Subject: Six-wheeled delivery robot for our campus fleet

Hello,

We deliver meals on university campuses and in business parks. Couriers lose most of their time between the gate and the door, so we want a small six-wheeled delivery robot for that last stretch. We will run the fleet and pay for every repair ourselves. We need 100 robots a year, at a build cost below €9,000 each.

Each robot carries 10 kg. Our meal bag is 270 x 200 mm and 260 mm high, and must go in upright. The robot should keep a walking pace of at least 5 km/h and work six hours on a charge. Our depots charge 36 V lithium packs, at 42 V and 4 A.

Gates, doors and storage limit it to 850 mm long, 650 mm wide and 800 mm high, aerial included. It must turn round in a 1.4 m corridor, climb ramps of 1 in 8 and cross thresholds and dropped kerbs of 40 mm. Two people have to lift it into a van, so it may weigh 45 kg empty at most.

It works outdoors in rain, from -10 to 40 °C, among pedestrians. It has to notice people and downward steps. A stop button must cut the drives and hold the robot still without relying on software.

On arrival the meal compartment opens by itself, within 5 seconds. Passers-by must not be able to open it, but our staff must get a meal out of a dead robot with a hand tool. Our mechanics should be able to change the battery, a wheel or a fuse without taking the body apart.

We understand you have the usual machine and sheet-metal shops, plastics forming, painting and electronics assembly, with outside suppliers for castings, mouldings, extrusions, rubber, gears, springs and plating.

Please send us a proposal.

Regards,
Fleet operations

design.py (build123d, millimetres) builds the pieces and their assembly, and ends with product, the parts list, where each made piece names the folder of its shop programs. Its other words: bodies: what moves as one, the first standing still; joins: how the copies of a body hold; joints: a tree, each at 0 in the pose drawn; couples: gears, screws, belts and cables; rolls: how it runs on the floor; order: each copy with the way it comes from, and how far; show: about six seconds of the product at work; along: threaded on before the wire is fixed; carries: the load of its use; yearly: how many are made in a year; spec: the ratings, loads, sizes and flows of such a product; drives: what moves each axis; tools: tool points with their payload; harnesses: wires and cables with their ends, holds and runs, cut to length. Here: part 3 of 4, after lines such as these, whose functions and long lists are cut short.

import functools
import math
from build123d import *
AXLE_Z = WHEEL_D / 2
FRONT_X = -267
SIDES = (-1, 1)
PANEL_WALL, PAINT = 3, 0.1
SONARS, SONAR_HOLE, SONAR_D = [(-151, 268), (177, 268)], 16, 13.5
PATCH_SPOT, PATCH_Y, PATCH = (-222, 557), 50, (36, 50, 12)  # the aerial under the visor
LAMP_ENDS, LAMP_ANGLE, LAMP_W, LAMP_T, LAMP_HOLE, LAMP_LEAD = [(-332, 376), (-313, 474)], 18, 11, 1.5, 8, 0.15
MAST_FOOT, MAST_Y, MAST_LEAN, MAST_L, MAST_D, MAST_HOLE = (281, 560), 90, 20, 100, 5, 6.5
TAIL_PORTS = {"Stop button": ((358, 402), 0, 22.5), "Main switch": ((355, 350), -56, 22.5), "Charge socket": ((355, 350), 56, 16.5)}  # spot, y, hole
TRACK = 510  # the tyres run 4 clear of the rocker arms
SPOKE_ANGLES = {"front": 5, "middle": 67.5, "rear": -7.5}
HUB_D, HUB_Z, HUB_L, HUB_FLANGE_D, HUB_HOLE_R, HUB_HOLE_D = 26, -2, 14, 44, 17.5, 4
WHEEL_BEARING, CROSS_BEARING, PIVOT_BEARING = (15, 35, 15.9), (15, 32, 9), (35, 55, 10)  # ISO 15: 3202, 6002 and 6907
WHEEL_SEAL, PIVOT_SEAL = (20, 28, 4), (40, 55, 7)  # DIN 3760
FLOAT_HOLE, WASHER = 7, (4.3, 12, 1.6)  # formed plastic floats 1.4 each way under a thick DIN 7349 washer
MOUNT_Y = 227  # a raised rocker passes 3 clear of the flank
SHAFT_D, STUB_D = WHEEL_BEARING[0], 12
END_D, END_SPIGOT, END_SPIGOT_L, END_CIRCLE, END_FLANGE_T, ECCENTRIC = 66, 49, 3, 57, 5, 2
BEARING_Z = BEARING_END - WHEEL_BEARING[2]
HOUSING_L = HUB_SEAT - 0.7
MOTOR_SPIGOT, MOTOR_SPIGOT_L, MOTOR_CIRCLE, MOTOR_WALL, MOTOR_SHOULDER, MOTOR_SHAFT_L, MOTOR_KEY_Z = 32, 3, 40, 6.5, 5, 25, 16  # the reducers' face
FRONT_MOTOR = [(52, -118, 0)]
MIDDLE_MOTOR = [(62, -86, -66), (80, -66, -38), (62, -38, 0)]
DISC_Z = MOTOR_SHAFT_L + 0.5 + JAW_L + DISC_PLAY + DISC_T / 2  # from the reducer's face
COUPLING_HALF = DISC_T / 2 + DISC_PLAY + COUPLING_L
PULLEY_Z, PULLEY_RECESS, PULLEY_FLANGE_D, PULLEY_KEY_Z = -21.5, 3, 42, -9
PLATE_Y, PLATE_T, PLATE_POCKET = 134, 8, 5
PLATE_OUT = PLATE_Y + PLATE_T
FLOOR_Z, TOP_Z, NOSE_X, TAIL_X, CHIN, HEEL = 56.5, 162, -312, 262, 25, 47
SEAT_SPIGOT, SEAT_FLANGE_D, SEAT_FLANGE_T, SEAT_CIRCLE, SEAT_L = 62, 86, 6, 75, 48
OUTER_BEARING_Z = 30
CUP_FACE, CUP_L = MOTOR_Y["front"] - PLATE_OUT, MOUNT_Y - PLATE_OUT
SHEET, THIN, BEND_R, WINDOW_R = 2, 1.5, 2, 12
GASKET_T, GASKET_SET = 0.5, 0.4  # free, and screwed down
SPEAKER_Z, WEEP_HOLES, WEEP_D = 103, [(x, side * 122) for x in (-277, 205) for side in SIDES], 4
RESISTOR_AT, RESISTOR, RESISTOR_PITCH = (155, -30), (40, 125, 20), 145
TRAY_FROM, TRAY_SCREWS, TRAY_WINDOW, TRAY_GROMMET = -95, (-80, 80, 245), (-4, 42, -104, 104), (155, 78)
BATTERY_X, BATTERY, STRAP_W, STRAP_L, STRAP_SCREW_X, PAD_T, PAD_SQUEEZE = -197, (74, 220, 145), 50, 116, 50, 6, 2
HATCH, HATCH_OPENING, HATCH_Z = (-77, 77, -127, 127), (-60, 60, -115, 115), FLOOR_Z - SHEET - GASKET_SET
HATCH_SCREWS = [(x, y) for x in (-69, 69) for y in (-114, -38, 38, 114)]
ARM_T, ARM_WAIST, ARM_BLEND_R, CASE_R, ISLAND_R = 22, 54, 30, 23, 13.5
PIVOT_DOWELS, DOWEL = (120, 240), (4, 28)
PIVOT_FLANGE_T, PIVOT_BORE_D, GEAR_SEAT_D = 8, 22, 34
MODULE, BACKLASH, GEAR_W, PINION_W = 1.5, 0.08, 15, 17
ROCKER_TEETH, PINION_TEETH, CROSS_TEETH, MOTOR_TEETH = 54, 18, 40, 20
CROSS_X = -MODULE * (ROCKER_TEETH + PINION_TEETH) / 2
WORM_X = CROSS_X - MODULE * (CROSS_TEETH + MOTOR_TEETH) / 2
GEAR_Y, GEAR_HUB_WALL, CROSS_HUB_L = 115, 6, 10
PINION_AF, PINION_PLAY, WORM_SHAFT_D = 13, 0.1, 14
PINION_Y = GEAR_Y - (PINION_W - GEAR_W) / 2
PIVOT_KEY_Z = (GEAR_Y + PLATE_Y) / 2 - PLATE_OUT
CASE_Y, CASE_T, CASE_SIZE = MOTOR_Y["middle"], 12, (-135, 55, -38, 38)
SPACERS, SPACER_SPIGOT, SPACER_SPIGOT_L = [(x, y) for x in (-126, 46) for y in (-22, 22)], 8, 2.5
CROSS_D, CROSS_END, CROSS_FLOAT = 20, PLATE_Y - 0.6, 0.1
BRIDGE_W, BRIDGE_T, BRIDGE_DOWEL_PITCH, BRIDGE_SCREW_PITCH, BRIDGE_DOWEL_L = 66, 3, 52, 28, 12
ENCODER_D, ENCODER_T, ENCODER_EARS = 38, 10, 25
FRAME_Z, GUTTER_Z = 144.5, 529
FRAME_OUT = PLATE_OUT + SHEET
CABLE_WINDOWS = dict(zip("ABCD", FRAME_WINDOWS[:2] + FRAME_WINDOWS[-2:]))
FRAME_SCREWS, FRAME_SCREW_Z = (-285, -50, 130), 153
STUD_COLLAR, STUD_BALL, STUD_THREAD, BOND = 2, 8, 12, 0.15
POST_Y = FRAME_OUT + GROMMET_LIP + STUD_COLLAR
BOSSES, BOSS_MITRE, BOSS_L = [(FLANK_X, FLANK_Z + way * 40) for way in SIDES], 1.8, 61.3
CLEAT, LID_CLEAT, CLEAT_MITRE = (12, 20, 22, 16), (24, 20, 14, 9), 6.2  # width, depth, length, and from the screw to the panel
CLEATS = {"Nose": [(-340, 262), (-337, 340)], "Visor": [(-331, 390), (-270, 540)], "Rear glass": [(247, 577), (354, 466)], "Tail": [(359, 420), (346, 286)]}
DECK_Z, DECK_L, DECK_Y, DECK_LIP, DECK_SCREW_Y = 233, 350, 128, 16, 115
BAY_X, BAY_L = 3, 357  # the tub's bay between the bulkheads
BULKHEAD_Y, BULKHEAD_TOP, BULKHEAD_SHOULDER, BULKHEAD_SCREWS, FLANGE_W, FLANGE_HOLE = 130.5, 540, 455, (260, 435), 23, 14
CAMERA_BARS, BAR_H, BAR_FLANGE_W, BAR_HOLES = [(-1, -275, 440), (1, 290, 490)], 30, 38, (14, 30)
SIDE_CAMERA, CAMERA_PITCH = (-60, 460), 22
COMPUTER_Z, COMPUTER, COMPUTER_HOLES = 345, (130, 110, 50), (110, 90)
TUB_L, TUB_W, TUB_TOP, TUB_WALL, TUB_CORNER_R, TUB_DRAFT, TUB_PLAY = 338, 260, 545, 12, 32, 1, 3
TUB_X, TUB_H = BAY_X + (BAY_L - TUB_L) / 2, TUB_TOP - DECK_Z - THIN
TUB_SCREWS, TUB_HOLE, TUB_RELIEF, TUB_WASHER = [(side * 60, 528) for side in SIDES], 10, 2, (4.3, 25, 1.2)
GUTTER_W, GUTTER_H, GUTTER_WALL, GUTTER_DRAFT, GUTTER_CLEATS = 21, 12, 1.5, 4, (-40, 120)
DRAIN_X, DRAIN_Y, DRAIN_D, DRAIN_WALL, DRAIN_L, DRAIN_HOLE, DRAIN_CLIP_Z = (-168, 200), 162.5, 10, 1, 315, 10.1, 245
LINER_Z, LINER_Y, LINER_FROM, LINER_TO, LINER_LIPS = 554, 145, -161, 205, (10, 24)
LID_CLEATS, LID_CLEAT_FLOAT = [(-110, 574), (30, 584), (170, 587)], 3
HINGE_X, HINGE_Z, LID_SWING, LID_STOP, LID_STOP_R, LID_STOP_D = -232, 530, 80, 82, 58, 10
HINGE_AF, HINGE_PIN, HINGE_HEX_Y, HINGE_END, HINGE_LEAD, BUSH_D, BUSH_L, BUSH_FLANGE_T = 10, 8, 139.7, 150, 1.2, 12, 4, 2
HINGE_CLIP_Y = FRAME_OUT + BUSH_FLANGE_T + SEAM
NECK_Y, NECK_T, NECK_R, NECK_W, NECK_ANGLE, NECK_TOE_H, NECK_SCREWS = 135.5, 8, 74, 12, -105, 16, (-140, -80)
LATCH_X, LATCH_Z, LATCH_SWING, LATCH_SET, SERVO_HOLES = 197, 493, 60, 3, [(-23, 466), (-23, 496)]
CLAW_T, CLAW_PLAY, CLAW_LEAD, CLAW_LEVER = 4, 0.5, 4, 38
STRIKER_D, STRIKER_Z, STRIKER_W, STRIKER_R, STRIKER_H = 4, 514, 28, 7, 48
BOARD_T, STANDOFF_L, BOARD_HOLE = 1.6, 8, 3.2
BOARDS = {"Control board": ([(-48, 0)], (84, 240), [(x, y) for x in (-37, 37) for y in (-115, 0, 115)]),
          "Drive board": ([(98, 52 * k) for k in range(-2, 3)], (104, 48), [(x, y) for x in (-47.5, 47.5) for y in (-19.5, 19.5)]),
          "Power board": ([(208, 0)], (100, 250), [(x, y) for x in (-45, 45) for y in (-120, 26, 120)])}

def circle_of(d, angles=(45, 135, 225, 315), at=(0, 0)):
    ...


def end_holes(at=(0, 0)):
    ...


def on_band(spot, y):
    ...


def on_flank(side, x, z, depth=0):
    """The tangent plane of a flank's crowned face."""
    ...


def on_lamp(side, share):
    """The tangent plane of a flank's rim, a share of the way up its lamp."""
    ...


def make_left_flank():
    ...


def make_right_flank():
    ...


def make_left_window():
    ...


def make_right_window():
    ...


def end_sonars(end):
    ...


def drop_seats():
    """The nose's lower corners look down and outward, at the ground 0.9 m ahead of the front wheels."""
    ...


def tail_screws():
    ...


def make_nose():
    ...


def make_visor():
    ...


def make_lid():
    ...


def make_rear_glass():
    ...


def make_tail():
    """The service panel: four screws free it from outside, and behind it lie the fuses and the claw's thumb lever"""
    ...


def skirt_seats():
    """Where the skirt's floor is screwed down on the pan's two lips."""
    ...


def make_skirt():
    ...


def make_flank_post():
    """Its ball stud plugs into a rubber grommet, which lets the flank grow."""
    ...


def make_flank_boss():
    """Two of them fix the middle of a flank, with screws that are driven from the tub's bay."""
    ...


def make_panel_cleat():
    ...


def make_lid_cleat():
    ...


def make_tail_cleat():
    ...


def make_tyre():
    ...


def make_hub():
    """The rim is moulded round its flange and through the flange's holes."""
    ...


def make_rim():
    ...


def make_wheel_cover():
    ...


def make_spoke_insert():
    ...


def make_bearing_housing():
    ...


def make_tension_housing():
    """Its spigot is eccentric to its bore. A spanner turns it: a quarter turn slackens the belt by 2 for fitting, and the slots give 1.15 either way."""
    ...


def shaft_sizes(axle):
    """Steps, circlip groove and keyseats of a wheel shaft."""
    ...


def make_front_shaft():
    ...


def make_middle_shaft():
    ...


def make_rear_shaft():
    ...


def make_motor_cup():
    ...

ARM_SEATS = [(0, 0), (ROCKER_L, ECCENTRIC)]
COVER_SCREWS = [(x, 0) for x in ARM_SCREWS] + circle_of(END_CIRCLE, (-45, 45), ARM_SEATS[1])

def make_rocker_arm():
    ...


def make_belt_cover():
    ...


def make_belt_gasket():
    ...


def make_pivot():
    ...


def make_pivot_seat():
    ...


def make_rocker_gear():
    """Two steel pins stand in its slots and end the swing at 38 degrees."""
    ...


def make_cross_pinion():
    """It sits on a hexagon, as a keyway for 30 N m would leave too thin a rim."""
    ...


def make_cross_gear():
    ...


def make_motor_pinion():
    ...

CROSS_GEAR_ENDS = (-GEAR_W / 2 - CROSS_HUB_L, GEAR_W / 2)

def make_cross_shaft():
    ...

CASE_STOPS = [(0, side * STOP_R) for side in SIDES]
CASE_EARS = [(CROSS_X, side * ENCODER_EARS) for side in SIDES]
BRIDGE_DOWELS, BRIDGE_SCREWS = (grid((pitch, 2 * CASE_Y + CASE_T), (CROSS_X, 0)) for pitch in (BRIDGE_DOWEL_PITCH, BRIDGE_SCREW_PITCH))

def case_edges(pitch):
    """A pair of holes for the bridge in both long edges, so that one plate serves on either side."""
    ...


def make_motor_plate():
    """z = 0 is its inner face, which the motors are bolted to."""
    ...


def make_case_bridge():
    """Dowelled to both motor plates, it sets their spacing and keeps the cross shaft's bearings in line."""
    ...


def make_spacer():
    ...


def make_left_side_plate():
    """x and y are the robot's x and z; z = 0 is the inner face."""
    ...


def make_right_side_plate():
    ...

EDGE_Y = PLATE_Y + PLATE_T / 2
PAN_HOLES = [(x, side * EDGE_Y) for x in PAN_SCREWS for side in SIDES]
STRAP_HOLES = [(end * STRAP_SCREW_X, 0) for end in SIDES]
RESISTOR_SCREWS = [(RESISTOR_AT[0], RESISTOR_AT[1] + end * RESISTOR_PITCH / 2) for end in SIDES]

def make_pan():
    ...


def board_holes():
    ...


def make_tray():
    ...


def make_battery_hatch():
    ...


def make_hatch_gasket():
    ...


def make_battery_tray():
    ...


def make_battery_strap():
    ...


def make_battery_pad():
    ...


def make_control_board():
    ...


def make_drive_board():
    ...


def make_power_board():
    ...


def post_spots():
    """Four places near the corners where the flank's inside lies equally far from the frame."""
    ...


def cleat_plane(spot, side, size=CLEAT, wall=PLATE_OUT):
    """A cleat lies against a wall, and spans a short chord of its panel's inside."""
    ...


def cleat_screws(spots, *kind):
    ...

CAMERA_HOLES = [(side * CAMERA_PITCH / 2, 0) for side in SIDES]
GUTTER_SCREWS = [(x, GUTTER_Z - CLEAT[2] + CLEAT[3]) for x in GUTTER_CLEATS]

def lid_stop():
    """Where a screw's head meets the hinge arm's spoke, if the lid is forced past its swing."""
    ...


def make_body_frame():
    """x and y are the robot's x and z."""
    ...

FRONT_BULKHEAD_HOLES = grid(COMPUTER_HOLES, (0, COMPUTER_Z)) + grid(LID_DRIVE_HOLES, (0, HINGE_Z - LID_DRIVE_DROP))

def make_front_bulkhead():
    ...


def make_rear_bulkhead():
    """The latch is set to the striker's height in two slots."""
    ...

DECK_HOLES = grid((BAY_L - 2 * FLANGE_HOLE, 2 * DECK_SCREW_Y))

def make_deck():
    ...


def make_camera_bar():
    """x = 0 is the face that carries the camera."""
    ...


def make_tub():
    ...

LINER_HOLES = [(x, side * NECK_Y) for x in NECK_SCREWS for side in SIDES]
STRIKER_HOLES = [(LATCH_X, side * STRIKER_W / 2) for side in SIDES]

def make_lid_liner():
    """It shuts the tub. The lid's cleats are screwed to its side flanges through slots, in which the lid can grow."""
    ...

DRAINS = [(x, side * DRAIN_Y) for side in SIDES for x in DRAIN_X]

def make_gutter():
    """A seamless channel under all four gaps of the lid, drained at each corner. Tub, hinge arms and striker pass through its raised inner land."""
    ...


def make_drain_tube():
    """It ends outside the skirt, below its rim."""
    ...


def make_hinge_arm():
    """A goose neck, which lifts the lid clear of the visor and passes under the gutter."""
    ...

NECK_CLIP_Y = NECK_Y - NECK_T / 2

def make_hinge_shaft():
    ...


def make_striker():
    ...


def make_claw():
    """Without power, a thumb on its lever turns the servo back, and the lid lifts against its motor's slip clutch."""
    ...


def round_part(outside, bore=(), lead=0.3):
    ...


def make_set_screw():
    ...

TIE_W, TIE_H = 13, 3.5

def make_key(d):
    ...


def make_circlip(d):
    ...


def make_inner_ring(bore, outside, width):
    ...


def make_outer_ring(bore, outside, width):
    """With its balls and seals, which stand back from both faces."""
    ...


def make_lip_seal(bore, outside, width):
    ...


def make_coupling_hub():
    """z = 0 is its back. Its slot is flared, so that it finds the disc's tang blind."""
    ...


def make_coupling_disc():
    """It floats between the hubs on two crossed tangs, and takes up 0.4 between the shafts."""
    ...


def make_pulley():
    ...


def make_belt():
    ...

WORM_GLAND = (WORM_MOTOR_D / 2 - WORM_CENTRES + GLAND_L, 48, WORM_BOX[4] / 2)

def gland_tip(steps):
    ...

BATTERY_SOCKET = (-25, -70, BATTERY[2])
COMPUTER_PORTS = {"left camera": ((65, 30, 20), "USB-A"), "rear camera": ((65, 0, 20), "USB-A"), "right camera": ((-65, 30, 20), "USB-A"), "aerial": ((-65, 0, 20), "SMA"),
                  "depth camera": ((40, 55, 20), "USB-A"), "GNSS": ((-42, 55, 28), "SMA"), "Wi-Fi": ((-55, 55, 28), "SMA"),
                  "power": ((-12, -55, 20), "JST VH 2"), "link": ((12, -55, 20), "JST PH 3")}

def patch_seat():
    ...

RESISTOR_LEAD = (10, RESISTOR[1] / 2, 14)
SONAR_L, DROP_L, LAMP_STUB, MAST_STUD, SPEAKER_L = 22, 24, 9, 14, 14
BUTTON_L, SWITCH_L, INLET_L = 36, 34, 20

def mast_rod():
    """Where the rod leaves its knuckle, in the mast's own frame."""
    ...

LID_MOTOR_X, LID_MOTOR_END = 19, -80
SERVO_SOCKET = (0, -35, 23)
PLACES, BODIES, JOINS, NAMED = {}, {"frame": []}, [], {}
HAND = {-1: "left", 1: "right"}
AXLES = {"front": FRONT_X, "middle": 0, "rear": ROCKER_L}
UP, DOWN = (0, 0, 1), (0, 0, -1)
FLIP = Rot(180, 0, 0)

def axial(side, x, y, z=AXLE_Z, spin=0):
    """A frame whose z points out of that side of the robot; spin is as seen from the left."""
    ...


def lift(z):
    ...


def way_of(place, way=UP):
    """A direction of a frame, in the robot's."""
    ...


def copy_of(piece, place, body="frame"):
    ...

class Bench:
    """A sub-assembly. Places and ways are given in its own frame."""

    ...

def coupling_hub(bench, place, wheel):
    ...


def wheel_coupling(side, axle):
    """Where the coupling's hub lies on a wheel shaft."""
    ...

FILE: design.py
def wheel_end(side, axle):
    """Housing, seal, shaft, and a double-row bearing that takes the tilt of a skid turn."""
    wheel, spin = f"{HAND[side]} {axle} wheel", Rot(0, 0, -side * SPOKE_ANGLES[axle])
    bench = Bench(f"{wheel} end", axial(side, AXLES[axle], MOUNT_Y), "frame" if axle == "front" else f"{HAND[side]} rocker")
    housing = bench.put("Tension housing" if axle == "rear" else "Bearing housing")
    inner = bench.bearing(3202, lift(BEARING_Z), housing, wheel, DOWN)
    bench.circlip(WHEEL_BEARING[1], lift(BEARING_Z) * FLIP)
    bench.put("Wheel seal", lift(HOUSING_L - WHEEL_SEAL[2]), join=(housing, "press"))
    shaft = bench.put(f"{axle.title()} shaft", spin, travel=150, body=wheel)
    JOINS.append([inner, shaft, "press"])
    if axle == "front":
        bench.circlip(SHAFT_D, lift(BEARING_Z) * FLIP, wheel)
    for d, z in shaft_sizes(axle)[2]:
        bench.key(d, spin * lift(z), shaft, wheel)
    if axle == "front":
        coupling_hub(bench, wheel_coupling(side, axle), wheel)
    return bench


def wheel_motor(bench, side, axle, face):
    """A gear motor behind a face, with its screws and its half of the coupling."""
    wheel, spin = f"{HAND[side]} {axle} wheel", Rot(0, 0, -side * SPOKE_ANGLES[axle])
    upright, across = Rot(0, 0, 90 + 90 * side), spin * Rot(0, 0, 90)
    motor = Bench(f"{wheel} motor", bench.frame * face)
    NAMED[wheel] = motor.unit(f"{axle.title()} motor", f"{axle.title()} motor output", upright, wheel, turned_by=upright * across)
    coupling_hub(motor, across * lift(DISC_Z - COUPLING_HALF), wheel)
    bench.take(motor, DOWN, 80)
    bench.screws("Cap screw M5x16", face * lift(MOTOR_WALL), circle_of(MOTOR_CIRCLE), 70)
    bench.put("Coupling disc", face * spin * lift(DISC_Z), body=wheel)


def front_axle(side):
    bench = Bench(f"{HAND[side]} front axle", axial(side, FRONT_X, PLATE_OUT))
    bench.put("Motor cup")
    wheel_motor(bench, side, "front", lift(CUP_FACE))
    bench.take(wheel_end(side, "front"))
    bench.screws("Cap screw M4x12", lift(CUP_L + END_FLANGE_T), end_holes())
    return bench


def rocker(side):
    """Arm, both wheel ends and the belt. Four screws hold it on its pivot, so it comes off from outside."""
    hand, cover = HAND[side], -ARM_T - GASKET_SET - THIN
    bench = Bench(f"{hand} rocker arm", axial(side, 0, MOUNT_Y), f"{hand} rocker")
    arm = bench.put("Rocker arm")
    bench.screws("Dowel", FLIP * lift(1), circle_of(END_CIRCLE, PIVOT_DOWELS), join=(arm, "press"))
    drive, seats = Bench(f"{hand} belt and pulleys", bench.frame, bench.body), {}
    for axle in ("middle", "rear"):
        wheel = f"{hand} {axle} wheel"
        seats[wheel] = Pos(AXLES[axle], 0, PULLEY_Z) * Rot(0, 0, -side * SPOKE_ANGLES[axle])
        bench.take(wheel_end(side, axle))
        NAMED[wheel, "pulley"] = drive.put("Pulley", seats[wheel], DOWN, body=wheel)
    NAMED[hand, "belt"] = copy_of("Belt", bench.frame * lift(PULLEY_Z + 1.5), bench.body)
    drive.steps.append({"put": [NAMED[hand, "belt"]], "in_place": "wound"})  # the endless belt is looped round the two loose pulleys
    bench.take(drive, DOWN, 120)
    for wheel, seat in seats.items():
        bench.circlip(SHAFT_D, seat * lift(PULLEY_RECESS) * FLIP, wheel, 100)
    coupling_hub(bench, wheel_coupling(side, "middle"), f"{hand} middle wheel")
    bench.screws("Cap screw M4x12", lift(END_FLANGE_T), end_holes(ARM_SEATS[1]))
    bench.put("Belt gasket", lift(cover + THIN), DOWN, 110)
    bench.put("Belt cover", lift(cover), DOWN, 110)
    bench.put_all("Button screw M3x8", [Pos(x, y, cover) * FLIP for x, y in COVER_SCREWS], DOWN, 25)
    return bench


def chassis_side(side):
    hand, body = HAND[side], f"{HAND[side]} rocker"
    bench = Bench(f"{hand} side", axial(side, 0, PLATE_OUT))
    bench.put(f"{hand.title()} side plate", Pos(0, side * AXLE_Z, -PLATE_T))
    seat = bench.put("Pivot seat")
    bench.screws("Cap screw M5x12", lift(SEAT_FLANGE_T), circle_of(SEAT_CIRCLE))
    rings = [bench.bearing(6907, lift(z), seat, body, way) for z, way in ((-PLATE_T, DOWN), (OUTER_BEARING_Z, UP))]
    bench.put("Pivot seal", lift(SEAT_L - PIVOT_SEAL[2]), join=(seat, "press"))
    NAMED[hand, "pivot"] = bench.put("Pivot", travel=120, body=body)
    JOINS.extend([inner, NAMED[hand, "pivot"], "press"] for inner in rings)
    bench.key(GEAR_SEAT_D, lift(PIVOT_KEY_Z), NAMED[hand, "pivot"], body)
    NAMED[hand, "gear"] = bench.put("Rocker gear", lift(GEAR_Y - PLATE_OUT), DOWN, body=body)
    bench.circlip(GEAR_SEAT_D, lift(GEAR_Y - PLATE_OUT) * FLIP, body)
    bench.take(front_axle(side))
    bench.screws("Cap screw M5x12", Pos(FRONT_X, 0, SEAT_FLANGE_T), circle_of(SEAT_CIRCLE))
    return bench


def cross_shaft():
    bench = Bench("cross shaft and gear", axial(-1, CROSS_X, 0, spin=90), "cross shaft")
    bench.key(CROSS_D, lift(-CROSS_HUB_L / 2), bench.put("Cross shaft"))
    bench.put("Cross gear", lift(GEAR_W / 2) * FLIP, travel=170)
    for end, face in zip(CROSS_GEAR_ENDS, (FLIP, Location())):
        bench.circlip(CROSS_D, lift(end) * face, travel=140)
    return bench


def motor_plate(side):
    bench = Bench(f"{HAND[side]} motor plate", axial(side, 0, CASE_Y))
    plate = bench.put("Motor plate")
    JOINS.append([bench.bearing(6002, Pos(CROSS_X, 0), plate, "cross shaft", DOWN), "Cross shaft-1", "press"])
    bench.screws("Stop pin", Location(), CASE_STOPS, join=(plate, "press"))
    upper = [edge.offset(BRIDGE_T - BRIDGE_DOWEL_L).location for edge in case_edges(BRIDGE_DOWEL_PITCH) if edge.origin.Y * side < 0]
    bench.put_all("Short dowel", upper, (0, -side, 0), 20, join=(plate, "press"))
    if side < 0:
        output = lift(-CASE_Y) * Rot(0, 0, 180 / MOTOR_TEETH)
        NAMED["rocker"] = bench.unit("Rocker motor", "Rocker motor output", Pos(WORM_X, 0), "rocker pinion", DOWN, turned_by=output)
        bench.screws("Cap screw M5x16", Pos(WORM_X, 0, MOTOR_WALL), circle_of(MOTOR_CIRCLE))
        bench.put("Motor pinion", Pos(WORM_X, 0, -PINION_W / 2) * output, DOWN, body="rocker pinion")
        bench.circlip(WORM_SHAFT_D, Pos(WORM_X, 0, -PINION_W / 2) * output * FLIP, "rocker pinion")
    else:
        _, rotor = bench.unit("Rocker encoder", "Rocker encoder rotor", Pos(CROSS_X, 0) * FLIP, "cross shaft", DOWN, 100)
        JOINS.append([rotor, "Cross shaft-1", "glue"])
        bench.screws("Button screw M3x8", FLIP * lift(2), CASE_EARS)
    wheel_motor(bench, side, "middle", Location())
    return bench


def gear_case():
    """Both middle motors, the rocker motor and the cross shaft, between two plates."""
    bench = motor_plate(-1)
    bench.frame = Location()
    bench.take(cross_shaft(), (0, 1, 0), 200)
    bench.take(motor_plate(1), (0, 1, 0))
    bench.put("Case bridge", lift(AXLE_Z + CASE_SIZE[3]), travel=100)
    bench.screws("Button screw M4x10", lift(AXLE_Z + CASE_SIZE[3] + BRIDGE_T), BRIDGE_SCREWS)
    for side in SIDES:
        out, seat = (0, side, 0), axial(side, CROSS_X, PINION_Y, spin=90)
        NAMED[HAND[side], "pinion"] = bench.put("Cross pinion", seat, out, body="cross shaft")
        bench.circlip(STUB_D, seat * lift(PINION_W), "cross shaft")
        bench.screws("Spacer", axial(side, 0, CASE_Y + CASE_T), SPACERS)
    return bench


def belly_pan():
    bench = Bench("belly pan")
    pan = bench.put("Pan")
    for seat in skirt_seats():
        bench.screws("Press nut M4", seat.location * FLIP * lift(SHEET), travel=10, join=(pan, "press"))
    bench.screws("Press nut M4", Pos(BATTERY_X, 0, FLOOR_Z), HATCH_SCREWS, join=(pan, "press"))
    bench.put("Brake resistor", Pos(*RESISTOR_AT, FLOOR_Z))
    bench.put_all("Button screw M4x10", [Pos(x, y, FLOOR_Z - SHEET) * FLIP for x, y in RESISTOR_SCREWS], DOWN)
    bench.screws("Nut M4", lift(FLOOR_Z + THIN), RESISTOR_SCREWS)
    bench.screws("Speaker", Pos(NOSE_X, 0, SPEAKER_Z) * Rot(0, 90, 0), travel=40, join=(pan, "glue"))
    return bench


def battery_unit():
    """The pack rides on a hatch in the belly, and is changed from below."""
    bench = Bench("battery on its hatch", Pos(BATTERY_X, 0, HATCH_Z))
    bench.put("Battery hatch", lift(-THIN))
    bench.put("Hatch gasket")
    bench.put("Battery tray")
    bench.put("Battery", lift(THIN))
    padded = Bench("padded strap", bench.frame * lift(THIN))
    strap = padded.put("Battery strap")
    padded.screws("Press nut M4", lift(SHEET), STRAP_HOLES, join=(strap, "press"))
    padded.put("Battery pad", lift(BATTERY[2] - PAD_SQUEEZE), DOWN, 160, join=(strap, "glue"))
    bench.take(padded, travel=170)
    bench.screws("Button screw M4x8", FLIP * lift(THIN), STRAP_HOLES)
    return bench


def electronics_tray():
    bench = Bench("electronics tray", lift(TOP_Z))
    tray = bench.put("Tray")
    bench.screws("Standoff", Location(), board_holes(), join=(tray, "press"))
    bench.strip("Edge strip E", Location(), tray)
    bench.put("Grommet", Pos(*TRAY_GROMMET) * FLIP, DOWN, join=(tray, "press"))
    for name, (middles, _, _) in BOARDS.items():
        bench.screws(name, lift(STANDOFF_L), middles)
    bench.screws("Button screw M3x6", lift(STANDOFF_L + BOARD_T), board_holes())
    bench.frame = Location()
    for side in SIDES:  # these keep the front motors' leads off the gears
        tie_mounts(bench, f"{HAND[side]} front wheel", tray, DOWN, ALONG_X, [(-66, side * 100, TOP_Z)], 6.6, DOWN)
    return bench


def body_frame(side):
    bench = Bench(f"{HAND[side]} body frame")
    place = axial(-1, 0, PLATE_OUT if side < 0 else -FRAME_OUT, 0)
    frame = bench.put("Body frame", place)
    for window in CABLE_WINDOWS:
        bench.strip(f"Edge strip {window}", place, frame)
    bench.screws("Press nut M6", axial(side, 0, FRAME_OUT, FRAME_SCREW_Z), [(x, 0) for x in FRAME_SCREWS], join=(frame, "press"))
    x, z = lid_stop()
    bench.screws("Press nut M6", axial(side, x, FRAME_OUT, z), join=(frame, "press"))
    bench.screws("Cap screw M6x8", axial(side, x, PLATE_OUT, z) * FLIP)
    bench.screws("Hinge bush", axial(side, HINGE_X, FRAME_OUT, HINGE_Z), join=(frame, "press"))
    NAMED[side, "grommets"] = bench.put_all("Grommet", [axial(side, x, FRAME_OUT, z) for x, z in post_spots()], (0, side, 0), join=(frame, "press"))
    return bench


def facing(end, x, z=0):
    """A frame whose z looks ahead (-1) or astern (1), and whose y points up."""
    return Location(Plane((x, 0, z), (0, end, 0), (end, 0, 0)))


def flange_nuts(bench, member, spots):
    for side in SIDES:
        bench.put_all("Press nut M4", [axial(side, x, PLATE_OUT - THIN, z) * FLIP for x, z in spots], (0, -side, 0), 10, join=(member, "press"))


def flange_screws(bench, side, spots):
    bench.put_all("Button screw M4x6", [axial(side, x, FRAME_OUT, z) for x, z in spots], (0, side, 0))


def cross_member(robot, bench, spots, way):
    """Screws a member between the body frames."""
    robot.take(bench, way, 400)
    for side in SIDES:
        flange_screws(robot, side, spots)


def floating_screws(bench, faces, screw="Tapping screw"):
    """Screws with large washers, on faces that look the same way."""
    bench.put_all("Washer M4", faces, way_of(faces[0]), 25)
    bench.put_all(screw, [face * lift(WASHER[2]) for face in faces], way_of(faces[0]), 25)


HINGE, LATCH = axial(-1, HINGE_X, 0, HINGE_Z), axial(-1, LATCH_X, 0, LATCH_Z)
COMPUTER_SEAT = facing(-1, BAY_X - BAY_L / 2 - THIN, COMPUTER_Z)


def bulkhead_screws(end):
    return [(BAY_X + end * (BAY_L / 2 + FLANGE_HOLE), z) for z in BULKHEAD_SCREWS]


def fitted_bulkhead(end):
    x, name = BAY_X + end * BAY_L / 2, "Front bulkhead" if end < 0 else "Rear bulkhead"
    bench = Bench(f"fitted {name.lower()}")
    wall = bench.put(name, Pos(x, 0) * Rot(0, 0, 90 - 90 * end))
    bench.screws("Press nut M4", Pos(x - end * FLANGE_HOLE, 0, DECK_Z - THIN) * FLIP, [(0, side * DECK_SCREW_Y) for side in SIDES], join=(wall, "press"))
    flange_nuts(bench, wall, bulkhead_screws(end))
    if end < 0:
        bench.screws("Computer", COMPUTER_SEAT)
        NAMED["lid"] = bench.unit("Lid motor", "Lid motor output", HINGE, "lid", (-1, 0, 0))
        bench.screws("Button screw M4x8", facing(1, x), FRONT_BULKHEAD_HOLES)
    else:
        bench.screws("Press nut M4", facing(1, x + THIN), TUB_SCREWS, join=(wall, "press"))
        NAMED["latch"] = bench.unit("Latch servo", "Latch servo output", LATCH, "claw", (1, 0, 0))
        bench.screws("Button screw M3x8", facing(-1, x), [(-y, z) for y, z in SERVO_HOLES])
        bench.put("Claw", LATCH * lift(-CLAW_T / 2), (0, 1, 0), body="claw")
        bench.screws("Washer M3", LATCH * FLIP * lift(CLAW_T / 2), body="claw")
        bench.screws("Button screw M3x8", LATCH * FLIP * lift(CLAW_T / 2 + 0.8), body="claw")
    return bench

def body_cage():
    """The hinge is built on the front bulkhead, one hexagon at a time, and the frames go on over its journals."""
    bench = fitted_bulkhead(-1)
    bench.name = "body cage"
    bench.put("Hinge shaft", HINGE, (0, -1, 0), 320, "lid")
    for side in SIDES:
        out, seat = (0, side, 0), axial(side, HINGE_X, NECK_CLIP_Y, HINGE_Z)
        bench.put("E-clip", seat * FLIP, (-1, 0, 0), 25, "lid")
        bench.put("Hinge arm", HINGE * lift(-side * NECK_Y - NECK_T / 2), out, body="lid")
        bench.take(body_frame(side), out, 60)
        flange_screws(bench, side, bulkhead_screws(-1))
        bench.circlip(HINGE_PIN, axial(side, HINGE_X, HINGE_CLIP_Y, HINGE_Z), "lid")
    return bench


def fit_camera_bar(robot, end, x, z):
    bench, spots = Bench("front camera bar" if end < 0 else "rear camera bar"), [(x - end * back, z) for back in BAR_HOLES]
    flange_nuts(bench, bench.put("Camera bar", Pos(x, 0, z) * Rot(0, 0, 90 - 90 * end)), spots)
    bench.screws("Depth camera" if end < 0 else "Camera", facing(end, x, z))
    bench.screws("Button screw M3x8", facing(end, x, z) * FLIP * lift(THIN), CAMERA_HOLES)
    cross_member(robot, bench, spots, (end, 0, 0))


def fit_gutter(robot):
    bench, floor = Bench("gutter with drains"), GUTTER_Z + BOND + GUTTER_WALL
    gutter = bench.put("Gutter", lift(floor))
    bench.put_all("Drain tube", [Pos(x, y, floor - DRAIN_L) for x, y in DRAINS], DOWN, 20, join=(gutter, "glue"))
    cleats = [Plane((x, side * (FRAME_OUT + CLEAT[1] / 2), z), (side, 0, 0), DOWN).location for side in SIDES for x, z in GUTTER_SCREWS]
    bench.put_all("Panel cleat", cleats, DOWN, 20, join=(gutter, "glue"))
    for k, side in enumerate(SIDES):
        robot.screws("Pipe clip", axial(side, 0, FRAME_OUT, DRAIN_CLIP_Z), [(x, 0) for x in DRAIN_X], join=(f"Body frame-{k + 1}", "glue"))
    robot.take(bench, travel=400)
    for side in SIDES:
        floating_screws(robot, [axial(side, x, PLATE_OUT, z) * FLIP for x, z in GUTTER_SCREWS])


def fit_cleats(bench, piece, spots, size=CLEAT, wall=PLATE_OUT, thickness=SHEET, **more):
    cleats = []
    for side in SIDES:
        cleats += bench.put_all(piece, [cleat_plane(spot, side, size, wall).location for spot in spots], (0, -side, 0), 20)
        floating_screws(bench, [axial(side, x, wall + thickness, z) for x, z in cleat_screws(spots, size, wall)], **more)
    return cleats


def fit_sonar(bench, panel, seat, name):
    sleeve = bench.put("Sonar sleeve", seat.location * lift(-8), -seat.z_dir, 20, join=(panel, "press"))
    NAMED[name] = bench.put("Sonar", seat.location, -seat.z_dir, 20, join=(sleeve, "press"))


def fit_panel(robot, name, way):
    """The cleats go on the frames first. The panel is bonded to them where it lies, with shims in its seams; the tail is screwed."""
    bench = Bench(f"fitted {name.lower()}")
    panel = bench.put(name)
    inside = FLIP * lift(PANEL_WALL + 0.15)
    if name in ("Nose", "Tail"):
        for side, seat in zip(SIDES, end_sonars(name == "Tail")):
            fit_sonar(bench, panel, seat, (HAND[side], name.lower()))
    if name == "Nose":
        for seat in drop_seats():
            bench.screws("Drop sensor", seat.location * lift(PAINT), travel=40)
            bench.screws("Thin nut M8", seat.location * inside * lift(0.15), travel=40)
    if name == "Visor":
        bench.put("Patch aerial", way=DOWN, join=(panel, "glue"))
    if name == "Rear glass":
        foot = on_band(MAST_FOOT, MAST_Y).location
        bench.unit("Mast", "Mast tip", foot, "frame", way_of(foot), turned_by=mast_rod().location * lift(MAST_L))
        bench.screws("Sealing washer", foot * FLIP * lift(PANEL_WALL - 0.2))
        bench.screws("Thin nut M6", foot * FLIP * lift(PANEL_WALL + 1.3))
    if name == "Tail":
        for piece, (spot, y, d) in TAIL_PORTS.items():
            bench.screws(piece, on_band(spot, y).location * lift(PAINT), travel=60)
            bench.screws(f"Panel nut M{int(d)}", on_band(spot, y).location * inside, travel=50)
        fit_cleats(robot, "Tail cleat", CLEATS[name], screw="Button screw M4x10")
        robot.take(bench, way, 200)
        for seat in tail_screws():
            floating_screws(robot, [seat.location * lift(PAINT)], "Security screw")
    else:
        JOINS.extend([cleat, panel, "glue"] for cleat in fit_cleats(robot, "Panel cleat", CLEATS[name]))
        robot.take(bench, way, 200)


def post_place(side, x, y, z):
    """A post's mitre, and with it its flats, follow the flank's lean."""
    lean = on_flank(side, x, z).z_dir
    return Location(Plane((x, side * y, z), (lean.X, 0, lean.Z), (0, side, 0)))


def fit_flank(robot, side):
    """Posts and bosses go on the frame first, and the flank is bonded to them where it lies, with shims in its seams."""
    hand, out = HAND[side], (0, side, 0)
    bench = Bench(f"fitted {hand} flank")
    flank = bench.put(f"{hand.title()} flank")
    bench.put(f"{hand.title()} window", way=out, join=(flank, "glue"))
    bench.put(f"{hand.title()} lamp", way=on_lamp(side, 0.5).z_dir, join=(flank, "glue"))
    for spot, name in zip(SONARS, ("fore", "aft")):
        fit_sonar(bench, flank, on_flank(side, *spot), (hand, name))
    posts = list(robot.put_all("Flank boss", [post_place(side, x, FRAME_OUT, z) for x, z in BOSSES], out))
    floating_screws(robot, [axial(side, x, PLATE_OUT, z) * FLIP for x, z in BOSSES])
    for k, ((x, z), grommet) in enumerate(zip(post_spots(), NAMED[side, "grommets"]), 1):
        post = Bench(f"{hand} post {k}", post_place(side, x, POST_Y, z))
        posts.append(post.put("Flank post"))
        post.screws("Ball stud", FLIP, join=(grommet, "snap"))
        robot.take(post, out, 40)
    JOINS.extend([post, flank, "glue"] for post in posts)
    robot.take(bench, out)


def fit_tub_and_lid(robot):
    robot.put("Tub", Pos(TUB_X, 0, DECK_Z + THIN), travel=400)
    wall = facing(-1, TUB_X + TUB_L / 2 - TUB_WALL)
    robot.screws("Tub washer", wall, TUB_SCREWS)
    robot.screws("Button screw M4x20", wall * lift(TUB_WASHER[2]), TUB_SCREWS)
    bench = Bench("fitted lid liner", body="lid")
    liner, top = bench.put("Lid liner", lift(LINER_Z)), lift(LINER_Z + THIN)
    cleats = fit_cleats(bench, "Lid cleat", LID_CLEATS, LID_CLEAT, LINER_Y - THIN, THIN)
    bench.put("Lid seal", Pos(TUB_X, 0, LINER_Z), DOWN, join=(liner, "glue"))
    striker = Bench("striker and nuts", body="lid")
    striker.put("Striker", Pos(LATCH_X, 0, STRIKER_Z))
    striker.screws("Nut M4", lift(LINER_Z - 3.2), STRIKER_HOLES)
    bench.take(striker, DOWN)
    bench.screws("Nut M4", top, STRIKER_HOLES)
    robot.take(bench)
    robot.detour((-11.5, 0, 0), (0, 0, 15), (11.5, 0, 0), (0, 0, 120))  # the striker is hooked in under the shut claw
    robot.screws("Button screw M4x10", top, LINER_HOLES, body="lid")
    lid = robot.put("Lid", body="lid")  # solvent-welded to its cleats where it lies, with shims in its gaps
    JOINS.extend([cleat, lid, "glue"] for cleat in cleats)


def fit_wheel(robot, side, axle):
    body, out = f"{HAND[side]} {axle} wheel", (0, side, 0)
    centre = axial(side, AXLES[axle], TRACK / 2, spin=SPOKE_ANGLES[axle])
    wheel, cover = Bench(f"{body} with tyre", centre, body), Bench(f"{body} cover", centre, body)
    rim = wheel.put("Rim", join=(wheel.put("Hub"), "overmould"))
    NAMED[body, "tyre"] = wheel.put("Tyre", FLIP if side > 0 else Location(), join=(rim, "glue"))
    robot.take(wheel, out, 80)
    robot.screws("Washer M6", centre * lift(HUB_Z + HUB_L), body=body)
    robot.screws("Button screw M6x12", centre * lift(HUB_Z + HUB_L + 1.6), body=body)
    cover.put("Spoke insert", join=(cover.put("Wheel cover", join=(rim, "snap")), "glue"))
    robot.take(cover, out, 40)


def build_order():
    robot = gear_case()
    for side in SIDES:
        robot.take(chassis_side(side), (0, side, 0))
        robot.screws("Cap screw M5x45", axial(side, 0, PLATE_OUT), SPACERS, 47)
        tie_mounts(robot, f"{HAND[side]} front wheel", f"{HAND[side].title()} side plate-1", (0, -side, 0), ALONG_X, [(x, side * PLATE_Y, MOTOR_LEAD_Z) for x in (-205, -150)], 6.6)
    robot.take(belly_pan(), DOWN)
    robot.screws("Button screw M4x10", lift(FLOOR_Z - SHEET) * FLIP, PAN_HOLES)
    robot.put("Skirt", travel=150)
    for seat in skirt_seats():
        robot.screws("Button screw M4x8", seat.location * lift(PANEL_WALL))
    robot.take(body_cage())
    for side in SIDES:
        robot.screws("Cap screw M6x14", axial(side, 0, PLATE_Y, FRAME_SCREW_Z) * FLIP, [(x, 0) for x in FRAME_SCREWS], 20)
    robot.take(electronics_tray())
    robot.detour((0, 0, 150), (30, 0, 0), (0, 0, 300))
    for x in TRAY_SCREWS:
        robot.screws("Button screw M4x10", lift(TOP_Z + SHEET), [(x, side * EDGE_Y) for side in SIDES])
        if x < 0:  # under the hinge arms
            robot.detour((0, 0, 100), (60, 0, 0), (0, 0, 400))
    fit_frame_ties(robot)
    cross_member(robot, fitted_bulkhead(1), bulkhead_screws(1), UP)
    for side in SIDES:
        seat = axial(side, SIDE_CAMERA[0], FRAME_OUT, SIDE_CAMERA[1])
        robot.screws("Camera", seat)
        robot.screws("Button screw M3x8", seat * FLIP * lift(SHEET), CAMERA_HOLES)
    for bar in CAMERA_BARS:
        fit_camera_bar(robot, *bar)
    fit_bulkhead_ties(robot)
    robot.put("Deck", Pos(BAY_X, 0, DECK_Z), travel=400)
    robot.screws("Button screw M4x6", Pos(BAY_X, 0, DECK_Z + THIN), DECK_HOLES)
    fit_gutter(robot)
    for name, way in (("Visor", (-1, 0, 1)), ("Rear glass", (1, 0, 1)), ("Nose", (-1, 0, 0)), ("Tail", (1, 0, 0))):
        fit_panel(robot, name, way)
    for side in SIDES:
        fit_flank(robot, side)
    fit_tub_and_lid(robot)
    robot.take(battery_unit(), DOWN, 200)
    robot.screws("Button screw M4x8", Pos(BATTERY_X, 0, HATCH_Z - THIN) * FLIP, HATCH_SCREWS)
    for side in SIDES:
        robot.take(rocker(side), (0, side, 0))
        robot.screws("Cap screw M4x35", axial(side, 0, MOUNT_Y + END_FLANGE_T), end_holes(), 45, body=f"{HAND[side]} rocker")
        for axle in AXLES:
            fit_wheel(robot, side, axle)
    return robot.steps


# ---- Wiring
VOLTS, MOTOR_AMPS = 36, 4
DRIVE_INLET_X, OUTLET_X, FEED_Y, BUS_Y = 44, -38, 6, -7
BATTERY_PINS, SWITCH_PINS, CHARGE_PINS, STOP_PINS = ["GND", "BATT"], ["FUSED", "MAIN"], ["CHARGE", "GND"], ["STOP_FEED", "ARMED"]
FEED_PINS, BUS_PINS, PHASE_PINS = ["GND", "+36V"], ["CANH", "CANL", "GND", "ARMED"], ["U", "V", "W"]
DUMP_PINS = ["DUMP", "DRIVE"]
MOTOR_PINS = ["BRAKE_FEED", "BRAKE", "+5V", "GND", "HALL_A", "HALL_B", "HALL_C", "ENC_A", "ENC_B"]
LINK_PINS = ["+12V", "GND", "CANH", "CANL", "ALIVE", "RUN", "PRECHARGE", "STOP", "V_DRIVE", "V_BATT"]
ENCODER_PINS = ["+5V", "GND", "SSI_CLOCK", "SSI_DATA"]
RISER_PINS = {"power": ["+12V", "GND"], "link": ["TX", "RX", "GND"], "lid": ["LID_A", "LID_B", "LID_OPEN", "LID_SHUT", "GND"]}
SONAR_NAMES = ("nose", "fore", "aft", "tail")


def loom_plugs(side):
    """The nets of each plug of a side's sensor loom."""
    hand = HAND[side][0].upper()
    plugs = {name: ["+5V", "GND", f"TRIG_{hand}_{name.upper()}", f"ECHO_{hand}_{name.upper()}"] for name in SONAR_NAMES}
    own = {"latch": ["+5V", "GND", "LATCH", "LATCHED"]} if side < 0 else {"speaker": ["SPK_P", "SPK_N"]}
    return {**plugs, "lamp": ["LAMP_P", "LAMP_N"], **own, "drop": ["+5V", "GND", f"DROP_{hand}"]}


def loom_pins(side):
    return [net for pins in loom_plugs(side).values() for net in pins] + [None]


ALONG_X, ALONG_Y, BACK_X, BACK_Y = (1, 0, 0), (0, 1, 0), (-1, 0, 0), (0, -1, 0)
LOOM_Z, TRUNK_Z, MOTOR_LEAD_Z, CAMERA_LEAD_Z = 215, 190, 151, 436
WALLS = [BAY_X + end * (BAY_L / 2 + THIN) for end in SIDES]
TIES = {}
CUT_LENGTHS = {"feed": [50], "bus": [50], "Rocker motor leads": [138, 66, 96],
               **{f"{hand} front wheel motor leads": [130, 96, 92, 68, 98] for hand in ("Left", "Right")},
               **{f"{hand} middle wheel motor leads": [45, 72, 100] for hand in ("Left", "Right")},
               "Battery lead": [200, 128], "Main switch lead": [260], "Stop button lead": [310], "Charge socket lead": [280], "Board link": [100, 90], "Encoder lead": [140],
               "Riser": [145, 44, 60, 75, 95], "Left sensor loom": [118, 118, 160, 110, 150, 110, 170, 190, 100, 165, 140, 100, 75, 55],
               "Right sensor loom": [118, 118, 160, 110, 150, 110, 170, 190, 100, 165, 140, 260], "Left data cables": [82, 200, 260, 230], "Right data cables": [82, 200, 245, 240],
               "Depth camera cable": [170], "Brake resistor lead": [170], "coax": [160]}


def tie_mounts(robot, route, host, normal, along, spots, bundle, way=None):
    """Sticks a route's mounts on a face, and notes the ties that hold a bundle on them."""
    mounts = robot.put_all("Tie mount", [Location(Plane(spot, along, normal)) for spot in spots], way or Vector(normal) + Vector(0, 0, 6), 40 if way else 450, join=(host, "glue"))
    ties = TIES.setdefault(route, {})
    for mount, spot in zip(mounts, spots):
        ties[f"t{len(ties) + 1}"] = {"tie": mount, "at": list(Vector(spot) + Vector(normal) * (TIE_H + bundle / 2)), "along": along}


def fit_frame_ties(robot):
    for k, side in enumerate(SIDES):
        frame, inward, y = f"Body frame-{k + 1}", (0, -side, 0), side * PLATE_OUT
        tie_mounts(robot, ("trunk", side), frame, inward, ALONG_X, [(x, y, TRUNK_Z) for x in ((-110, 0, 110) if side < 0 else (50, 160))], 9.6 if side < 0 else 6)
        tie_mounts(robot, ("loom", side), frame, inward, ALONG_X, [(x, y, LOOM_Z) for x in (-265, -150, 30, 160, 255)], 4.6)
        tie_mounts(robot, ("loom", side), frame, inward, UP, [(-279, y, 295)], 2)
        tie_mounts(robot, ("loom", side), frame, (0, side, 0), UP, [(x, side * FRAME_OUT, 295) for x in (-190, 215)], 3)
        tie_mounts(robot, ("cameras", side), frame, (0, side, 0), ALONG_X, [(x, side * FRAME_OUT, CAMERA_LEAD_Z) for x in (-150, -50, 50, 150)], 6)


def fit_bulkhead_ties(robot):
    tie_mounts(robot, ("loom", -1), "Rear bulkhead-1", ALONG_X, ALONG_Y, [(WALLS[1], -80, 248)], 2.6, ALONG_X)
    tie_mounts(robot, ("loom", -1), "Rear bulkhead-1", ALONG_X, UP, [(WALLS[1], -40, z) for z in (300, 420)], 2.6, ALONG_X)
    tie_mounts(robot, "riser", "Front bulkhead-1", BACK_X, UP, [(WALLS[0], y, z) for y, z in ((15, 245), (68, 282), (68, 410))], 4.4, BACK_X)


def header(board, ref, **more):
    return {"board": board, "ref": ref, **more}


def terminal(copy, by, at, out, row=ALONG_X, **more):
    """A harness's end on a bought unit, given in the unit's own frame."""
    piece, number = copy.rsplit("-", 1)
    place = PLACES[piece][int(number) - 1]
    return {"on": copy, "by": by, "at": [round(v, 2) for v in (place * Pos(*at)).position], "out": way_of(place, out), "row": way_of(place, row), **more}


def computer_port(name):
    (x, y, z), plug = COMPUTER_PORTS[name]
    out, row = ((math.copysign(1, x), 0, 0), ALONG_Y) if abs(x) == COMPUTER[0] / 2 else ((0, math.copysign(1, y), 0), ALONG_X)
    return terminal("Computer-1", plug, (x, y, z), out, row)


def colour(net, pin):
    return "black" if net == "GND" else "red" if "+" in net or net in ("BATT", "FUSED", "MAIN", "CHARGE") else ("yellow", "green", "blue", "white", "orange", "grey", "violet", "brown")[pin % 8]


def wires(nets, start, end, size, amps, first=1):
    """Pin to pin, from pin first of one end on."""
    return [[net, f"{start}.{first + k}", f"{end}.{k + 1}", f"{size} {colour(net, k)}", amps] for k, net in enumerate(nets)]


def harness(name, ends, runs, holds=None, cover=None, **conductors):
    """A run between two ties in line is as long as their distance; the others come from the cutting list."""
    cuts = iter(CUT_LENGTHS.get(name) or CUT_LENGTHS[name.split()[-1]])

    def length(run):
        if all("tie" in (holds or {}).get(stop, ()) for stop in (run[0], run[-1])):
            span = Vector(holds[run[-1]]["at"]) - Vector(holds[run[0]]["at"])
            if span.cross(Vector(holds[run[0]]["along"])).length < 1:
                return round(span.length + 1)
        return next(cuts)

    runs = [[run[0], length(run), *run[1:]] for run in runs]
    return {"name": name, "after": f"Tie mount-{len(PLACES['Tie mount'])}", "ends": ends, "holds": holds or {},
            "runs": [{"via": run, "cover": cover} for run in runs] if cover else runs, **conductors}


def drive_harnesses():
    joints = ["left front wheel", "left middle wheel", "rocker", "right middle wheel", "right front wheel"]
    for k, joint in enumerate(joints, 1):
        board, side, name = f"Drive board-{k}", (k > 3) - (k < 3), joint.capitalize()
        _, row = BOARDS["Drive board"][0][k - 1]
        yield harness(f"{name} feed", {"outlet": header("Power board-1", f"J1{k}", keyed="pins"), "drive": header(board, "J1", keyed="sockets")}, [["outlet", "drive"]],
                      wires=wires(["GND", f"OUT{k}>+36V"], "outlet", "drive", "AWG18 silicone", MOTOR_AMPS))
        yield harness(f"{name} bus", {"outlet": header("Power board-1", f"J2{k}"), "drive": header(board, "J2")}, [["outlet", "drive"]], cover="twisted",
                      wires=wires(BUS_PINS, "outlet", "drive", "AWG26", 0.05))
        if "front" in joint:
            tip, out, y, way = gland_tip(FRONT_MOTOR), ALONG_Y, side * 92, [["motor", [-272, side * 92, 158], [-246, side * 124, 154], "t1"], ["t1", "t2"], ["t2", "t3"], ["t3", [-20, side * 96, 149], "fork"]]
        elif "middle" in joint:
            tip, out, y, way = gland_tip(MIDDLE_MOTOR), ALONG_Y, side * 26, [["motor", "fork"]]
        else:
            tip, out, y, way = WORM_GLAND, ALONG_X, 0, [["motor", [-55, -32, 151], [-18, -6, 151], "fork"]]
        ends = {"motor": terminal(NAMED[joint][0], "lead", tip, out, UP, pitch=0.5), "phases": header(board, "J3"), "sensors": header(board, "J4", keyed=f"label {k}")}
        cores = [[net, str(pin), str(pin + len(PHASE_PINS)), colour(net, pin), 0.2] for pin, net in enumerate(MOTOR_PINS, 1) if pin > 2 or "front" not in joint]
        yield harness(f"{name} motor leads", ends, [*way, ["fork", "phases"], ["fork", [8, y, 200], [30, (y + row - 12) / 2, 214], "sensors"]], {**TIES.get(joint, {}), "fork": {"at": [3, y, 178], "along": UP}},
                      wires=wires(PHASE_PINS, "phases", "motor", "AWG20 silicone", MOTOR_AMPS),
                      cables=[{"kind": f"{len(cores)}x0.08 screened cable", "d": 4.2, "from": "sensors", "to": "motor", "cores": cores}])


def supply_harnesses():
    power = lambda ref: header("Power board-1", ref)
    # The battery's lead is left free for 200 mm, so that the pack can be lowered and unplugged.
    yield harness("Battery lead", {"pack": terminal("Battery-1", "XT60", BATTERY_SOCKET, UP, ALONG_Y), "board": power("J1")},
                  [["pack", [-214, -92, 236], [-180, -122, 203], "t1"], ["t1", "t2"], ["t2", "t3"], ["t3", [160, -128, 200], [190, -117, 220], "board"]], TIES["trunk", -1],
                  wires=wires(BATTERY_PINS, "board", "pack", "AWG12 silicone", 20))
    # The tail's leads are left free, so that it folds down on them.
    for piece, ref, by, depth, nets, size, amps, y in (("Main switch", "J2", "spade 6.3", SWITCH_L, SWITCH_PINS, "AWG12 silicone", 20, -60),
                                                       ("Stop button", "J4", "spade 2.8", BUTTON_L, STOP_PINS, "AWG24", 0.25, 5),
                                                       ("Charge socket", "J3", "solder", INLET_L, CHARGE_PINS, "AWG18 silicone", 4, 50)):
        yield harness(f"{piece} lead", {"board": power(ref), "unit": terminal(f"{piece}-1", by, (0, 0, -depth), DOWN, ALONG_Y, pitch=9)},
                      [["board", [240, y, 320], "unit"]], wires=wires(nets, "board", "unit", size, amps))
    ends = {"board": header("Power board-1", "J6", keyed="label", fitted_in_place=True), "resistor": terminal("Brake resistor-1", "lead", RESISTOR_LEAD, ALONG_Y, pitch=3)}
    yield harness("Brake resistor lead", ends, [["resistor", *([*TRAY_GROMMET, TOP_Z + rise] for rise in (-25, 0, 25)), "board"]],
                  wires=wires(DUMP_PINS, "board", "resistor", "AWG18 silicone", 4.5))
    yield harness("Board link", {"power": power("J5"), "control": header("Control board-1", "J1")}, [["control", [0, 110, 200], "t1"], ["t1", "t2"], ["t2", [212, 125, 202], "power"]],
                  TIES["trunk", 1], "twisted", wires=wires(LINK_PINS, "power", "control", "AWG20", 3.7)[:2] + wires(LINK_PINS, "power", "control", "AWG22", 0.05)[2:])
    yield harness("Encoder lead", {"board": header("Control board-1", "J5"), "encoder": terminal("Rocker encoder-1", "lead", (-ENCODER_D / 2, 0, ENCODER_T / 2), BACK_X, UP, pitch=1)},
                  [["encoder", [-108, 85, 135], [-108, 85, 180], "board"]], cover="sleeve", wires=wires(ENCODER_PINS, "board", "encoder", "AWG26", 0.05))
    ends = {"board": header("Control board-1", "J4"), "power": computer_port("power"), "link": computer_port("link"),
            "lid": terminal("Lid motor-1", "JST PH 5", (LID_MOTOR_X, LID_MOTOR_END, 0), BACK_Y, UP)}
    yield harness("Riser", ends, [["board", [-105, 22, 212], [-165, 16, 216], "t1"], ["t1", "power"], ["t1", "link"], ["t1", "t2"], ["t2", "t3"], ["t3", [-200, 30, 428], "lid"]], TIES["riser"], "braid",
                  wires=[wire for (end, nets), size, amps, first in zip(RISER_PINS.items(), ("AWG22", "AWG26", "AWG26"), (1.8, 0.05, 0.9), (1, 3, 6)) for wire in wires(nets, "board", end, size, amps, first)])


def sensor_loom(side):
    hand, lamp = HAND[side], on_lamp(side, LAMP_LEAD).offset(-LAMP_STUB)
    at = lambda x, y, z: [x, side * y, z]
    ends = {"board": header("Control board-1", "J2" if side < 0 else "J3"), **{name: terminal(NAMED[hand, name], "JST PH 4", (0, 0, -SONAR_L), DOWN, keyed="label") for name in SONAR_NAMES},
            "lamp": terminal(f"{hand.title()} lamp-1", "JST ZH 2", lamp.origin, -lamp.z_dir, lamp.x_dir),
            "drop": terminal(f"Drop sensor-{SIDES.index(side) + 1}", "JST ZH 3", (0, 0, -DROP_L), DOWN, keyed="label")}
    runs = [["board", at(-85, 125, 212), "t2"], ["t2", "t1"], ["board", at(-35, 125, 212), "t3"], ["t3", "t4"], ["t4", "t5"],
            ["t2", at(-215, 131, 232), at(-222, 150, 260), "t7"], ["t7", at(-165, 152, 318), at(-150, 154, 285), "fore"],
            ["t4", at(225, 131, 230), at(234, 148, 256), "t8"], ["t8", at(190, 152, 318), at(175, 153, 285), "aft"],
            ["t1", at(-290, 110, 235), at(-268, 85, 275), "nose"], ["t5", at(282, 115, 238), at(272, 88, 280), "tail"],
            ["t1", "t6"], ["t6", at(-270, 140, 340), at(-265, 158, 380), "lamp"], ["t1", at(-290, 125, 228), at(-275, 110, 256), "drop"]]
    if side < 0:
        ends["latch"] = terminal("Latch servo-1", "JST PH 4", SERVO_SOCKET, BACK_Y, UP)
        runs += [["t4", at(195, 125, 228), "t9"], ["t9", "t10"], ["t10", "t11"], ["t11", "latch"]]
    else:
        ends["speaker"] = terminal("Speaker-1", "solder", (0, 0, SPEAKER_L), UP, pitch=8)
        runs += [["t1", at(-305, 110, 200), at(-280, 15, 170), at(-270, 0, 120), "speaker"]]
    conductors = []
    for end, nets in loom_plugs(side).items():
        conductors += wires(nets, "board", end, "AWG26", 0.5 if end in ("latch", "speaker") else 0.2, len(conductors) + 1)
    return harness(f"{hand.title()} sensor loom", ends, runs, TIES["loom", side], "braid", wires=conductors)


def data_harnesses():
    usb = lambda start, end: {"kind": "USB cable", "d": 3.2, "from": start, "to": end, "amps": 0.6}
    for k, side in enumerate(SIDES):
        at = lambda x, y, z: [x, side * y, z]
        ends = {"side": terminal(f"Camera-{k + 1}", "lead", (-15, 0, 10), BACK_X, UP), "port 1": computer_port(f"{HAND[side]} camera"),
                "rear": terminal("Camera-3", "lead", (-15, 0, 10), BACK_X, UP) if side < 0 else terminal("Mast-1", "SMA", (0, 0, -MAST_STUD), DOWN),
                "port 2": computer_port("rear camera" if side < 0 else "aerial")}
        runs = [["side", "t1"], ["t1", at(-240, 152, 408), at(-225, 122, 378), "port 1"], ["rear", at(295, 75, 455) if side < 0 else at(245, 105, 480), at(240, 140, 438), "t4"],
                ["t4", "t3"], ["t3", "t2"], ["t2", "t1"], ["t1", at(-245, 158, 395), at(-232, 125, 350), "port 2"]]
        yield harness(f"{HAND[side].title()} data cables", ends, runs, TIES["cameras", side],
                      cables=[usb("side", "port 1"), usb("rear", "port 2") if side < 0 else {"kind": "coax RG316", "d": 2.5, "from": "rear", "to": "port 2"}])
    yield harness("Depth camera cable", {"camera": terminal("Depth camera-1", "lead", (45, 0, 12), ALONG_X, UP), "port": computer_port("depth camera")},
                  [["camera", [-283, -72, 465], [-235, -60, 478], "port"]], cables=[usb("camera", "port")])
    for name, y in (("GNSS", -7), ("Wi-Fi", 7)):
        lead = terminal("Patch aerial-1", "lead", patch_seat().from_local_coords((6, y, 0)), -patch_seat().z_dir, patch_seat().x_dir)
        yield harness(f"{name} coax", {"aerial": lead, "port": {**computer_port(name), "keyed": "label"}}, [["aerial", [-215, PATCH_Y + 4 * y, 480], "port"]],
                      cables=[{"kind": "coax RG316", "d": 2.5, "from": "aerial", "to": "port"}], after="@fitted visor")


def copies(piece, shape):
    return [place * shape for place in PLACES[piece]]


ORDER = build_order()

if __name__ == "__main__":
    assembly = Compound(children=[
        *copies("Left flank", make_left_flank()),  # Left flank
        *copies("Right flank", make_right_flank()),  # Right flank
        *copies("Left window", make_left_window()),  # Left window
        *copies("Right window", make_right_window()),  # Right window
        *copies("Nose", make_nose()),  # Nose
        *copies("Visor", make_visor()),  # Visor
        *copies("Lid", make_lid()),  # Lid
        *copies("Rear glass", make_rear_glass()),  # Rear glass
        *copies("Tail", make_tail()),  # Tail
        *copies("Skirt", make_skirt()),  # Skirt
        *copies("Flank post", make_flank_post()),  # Flank post
        *copies("Flank boss", make_flank_boss()),  # Flank boss
        *copies("Panel cleat", make_panel_cleat()),  # Panel cleat
        *copies("Lid cleat", make_lid_cleat()),  # Lid cleat
        *copies("Tail cleat", make_tail_cleat()),  # Tail cleat
        *copies("Tyre", make_tyre()),  # Tyre
        *copies("Hub", make_hub()),  # Hub
        *copies("Rim", make_rim()),  # Rim
        *copies("Wheel cover", make_wheel_cover()),  # Wheel cover
        *copies("Spoke insert", make_spoke_insert()),  # Spoke insert
        *copies("Bearing housing", make_bearing_housing()),  # Bearing housing
        *copies("Tension housing", make_tension_housing()),  # Tension housing
        *copies("Front shaft", make_front_shaft()),  # Front shaft
        *copies("Middle shaft", make_middle_shaft()),  # Middle shaft
        *copies("Rear shaft", make_rear_shaft()),  # Rear shaft
        *copies("Motor cup", make_motor_cup()),  # Motor cup
        *copies("Rocker arm", make_rocker_arm()),  # Rocker arm
        *copies("Belt cover", make_belt_cover()),  # Belt cover
        *copies("Belt gasket", make_belt_gasket()),  # Belt gasket
        *copies("Pivot", make_pivot()),  # Pivot
        *copies("Pivot seat", make_pivot_seat()),  # Pivot seat
        *copies("Rocker gear", make_rocker_gear()),  # Rocker gear
        *copies("Cross pinion", make_cross_pinion()),  # Cross pinion
        *copies("Cross gear", make_cross_gear()),  # Cross gear
        *copies("Motor pinion", make_motor_pinion()),  # Motor pinion
        *copies("Cross shaft", make_cross_shaft()),  # Cross shaft
        *copies("Motor plate", make_motor_plate()),  # Motor plate
        *copies("Case bridge", make_case_bridge()),  # Case bridge
        *copies("Spacer", make_spacer()),  # Spacer
        *copies("Left side plate", make_left_side_plate()),  # Left side plate
        *copies("Right side plate", make_right_side_plate()),  # Right side plate
        *copies("Pan", make_pan()),  # Pan
        *copies("Battery hatch", make_battery_hatch()),  # Battery hatch
        *copies("Hatch gasket", make_hatch_gasket()),  # Hatch gasket
        *copies("Lid liner", make_lid_liner()),  # Lid liner
        *copies("Gutter", make_gutter()),  # Gutter
        *copies("Drain tube", make_drain_tube()),  # Drain tube
        *copies("Tray", make_tray()),  # Tray
        *copies("Battery tray", make_battery_tray()),  # Battery tray
        *copies("Battery strap", make_battery_strap()),  # Battery strap
        *copies("Body frame", make_body_frame()),  # Body frame
        *copies("Front bulkhead", make_front_bulkhead()),  # Front bulkhead
        *copies("Rear bulkhead", make_rear_bulkhead()),  # Rear bulkhead
        *copies("Deck", make_deck()),  # Deck
        *copies("Camera bar", make_camera_bar()),  # Camera bar
        *copies("Battery pad", make_battery_pad()),  # Battery pad
        *copies("Control board", make_control_board()),  # Control board
        *copies("Drive board", make_drive_board()),  # Drive board
        *copies("Power board", make_power_board()),  # Power board
        *copies("Tub", make_tub()),  # Tub
        *copies("Hinge arm", make_hinge_arm()),  # Hinge arm
        *copies("Hinge shaft", make_hinge_shaft()),  # Hinge shaft
        *copies("Striker", make_striker()),  # Striker
        *copies("Claw", make_claw()),  # Claw
        *copies("Bearing 3202 outer", make_outer_ring(*WHEEL_BEARING)),  # Bearing 3202 outer
        *copies("Bearing 3202 inner", make_inner_ring(*WHEEL_BEARING)),  # Bearing 3202 inner
        *copies("Bearing 6002 outer", make_outer_ring(*CROSS_BEARING)),  # Bearing 6002 outer
        *copies("Bearing 6002 inner", make_inner_ring(*CROSS_BEARING)),  # Bearing 6002 inner
        *copies("Bearing 6907 outer", make_outer_ring(*PIVOT_BEARING)),  # Bearing 6907 outer
        *copies("Bearing 6907 inner", make_inner_ring(*PIVOT_BEARING)),  # Bearing 6907 inner
        *copies("Wheel seal", make_lip_seal(*WHEEL_SEAL)),  # Wheel seal
        *copies("Pivot seal", make_lip_seal(*PIVOT_SEAL)),  # Pivot seal
        *copies("Key 4", make_key(STUB_D)),  # Key 4
        *copies("Key 5", make_key(SHAFT_D)),  # Key 5
        *copies("Key 6", make_key(CROSS_D)),  # Key 6
        *copies("Key 8", make_key(GEAR_SEAT_D)),  # Key 8
        *copies("Circlip 8", make_circlip(HINGE_PIN)),  # Circlip 8
        *copies("Circlip 12", make_circlip(STUB_D)),  # Circlip 12
        *copies("Circlip 14", make_circlip(WORM_SHAFT_D)),  # Circlip 14
        *copies("Circlip 15", make_circlip(SHAFT_D)),  # Circlip 15
        *copies("Circlip 20", make_circlip(CROSS_D)),  # Circlip 20
        *copies("Circlip 34", make_circlip(GEAR_SEAT_D)),  # Circlip 34
        *copies("Circlip 35", make_circlip(WHEEL_BEARING[1])),  # Circlip 35
        *copies("Coupling hub", make_coupling_hub()),  # Coupling hub
        *copies("Coupling disc", make_coupling_disc()),  # Coupling disc
        *copies("Set screw", make_set_screw()),  # Set screw
        *copies("Pulley", make_pulley()),  # Pulley
        *copies("Belt", make_belt()),  # Belt
        *copies("Dowel", round_part([(DOWEL[0], 0, DOWEL[1])])),  # Dowel
        *copies("Short dowel", round_part([(DOWEL[0], 0, BRIDGE_DOWEL_L)])),  # Short dowel
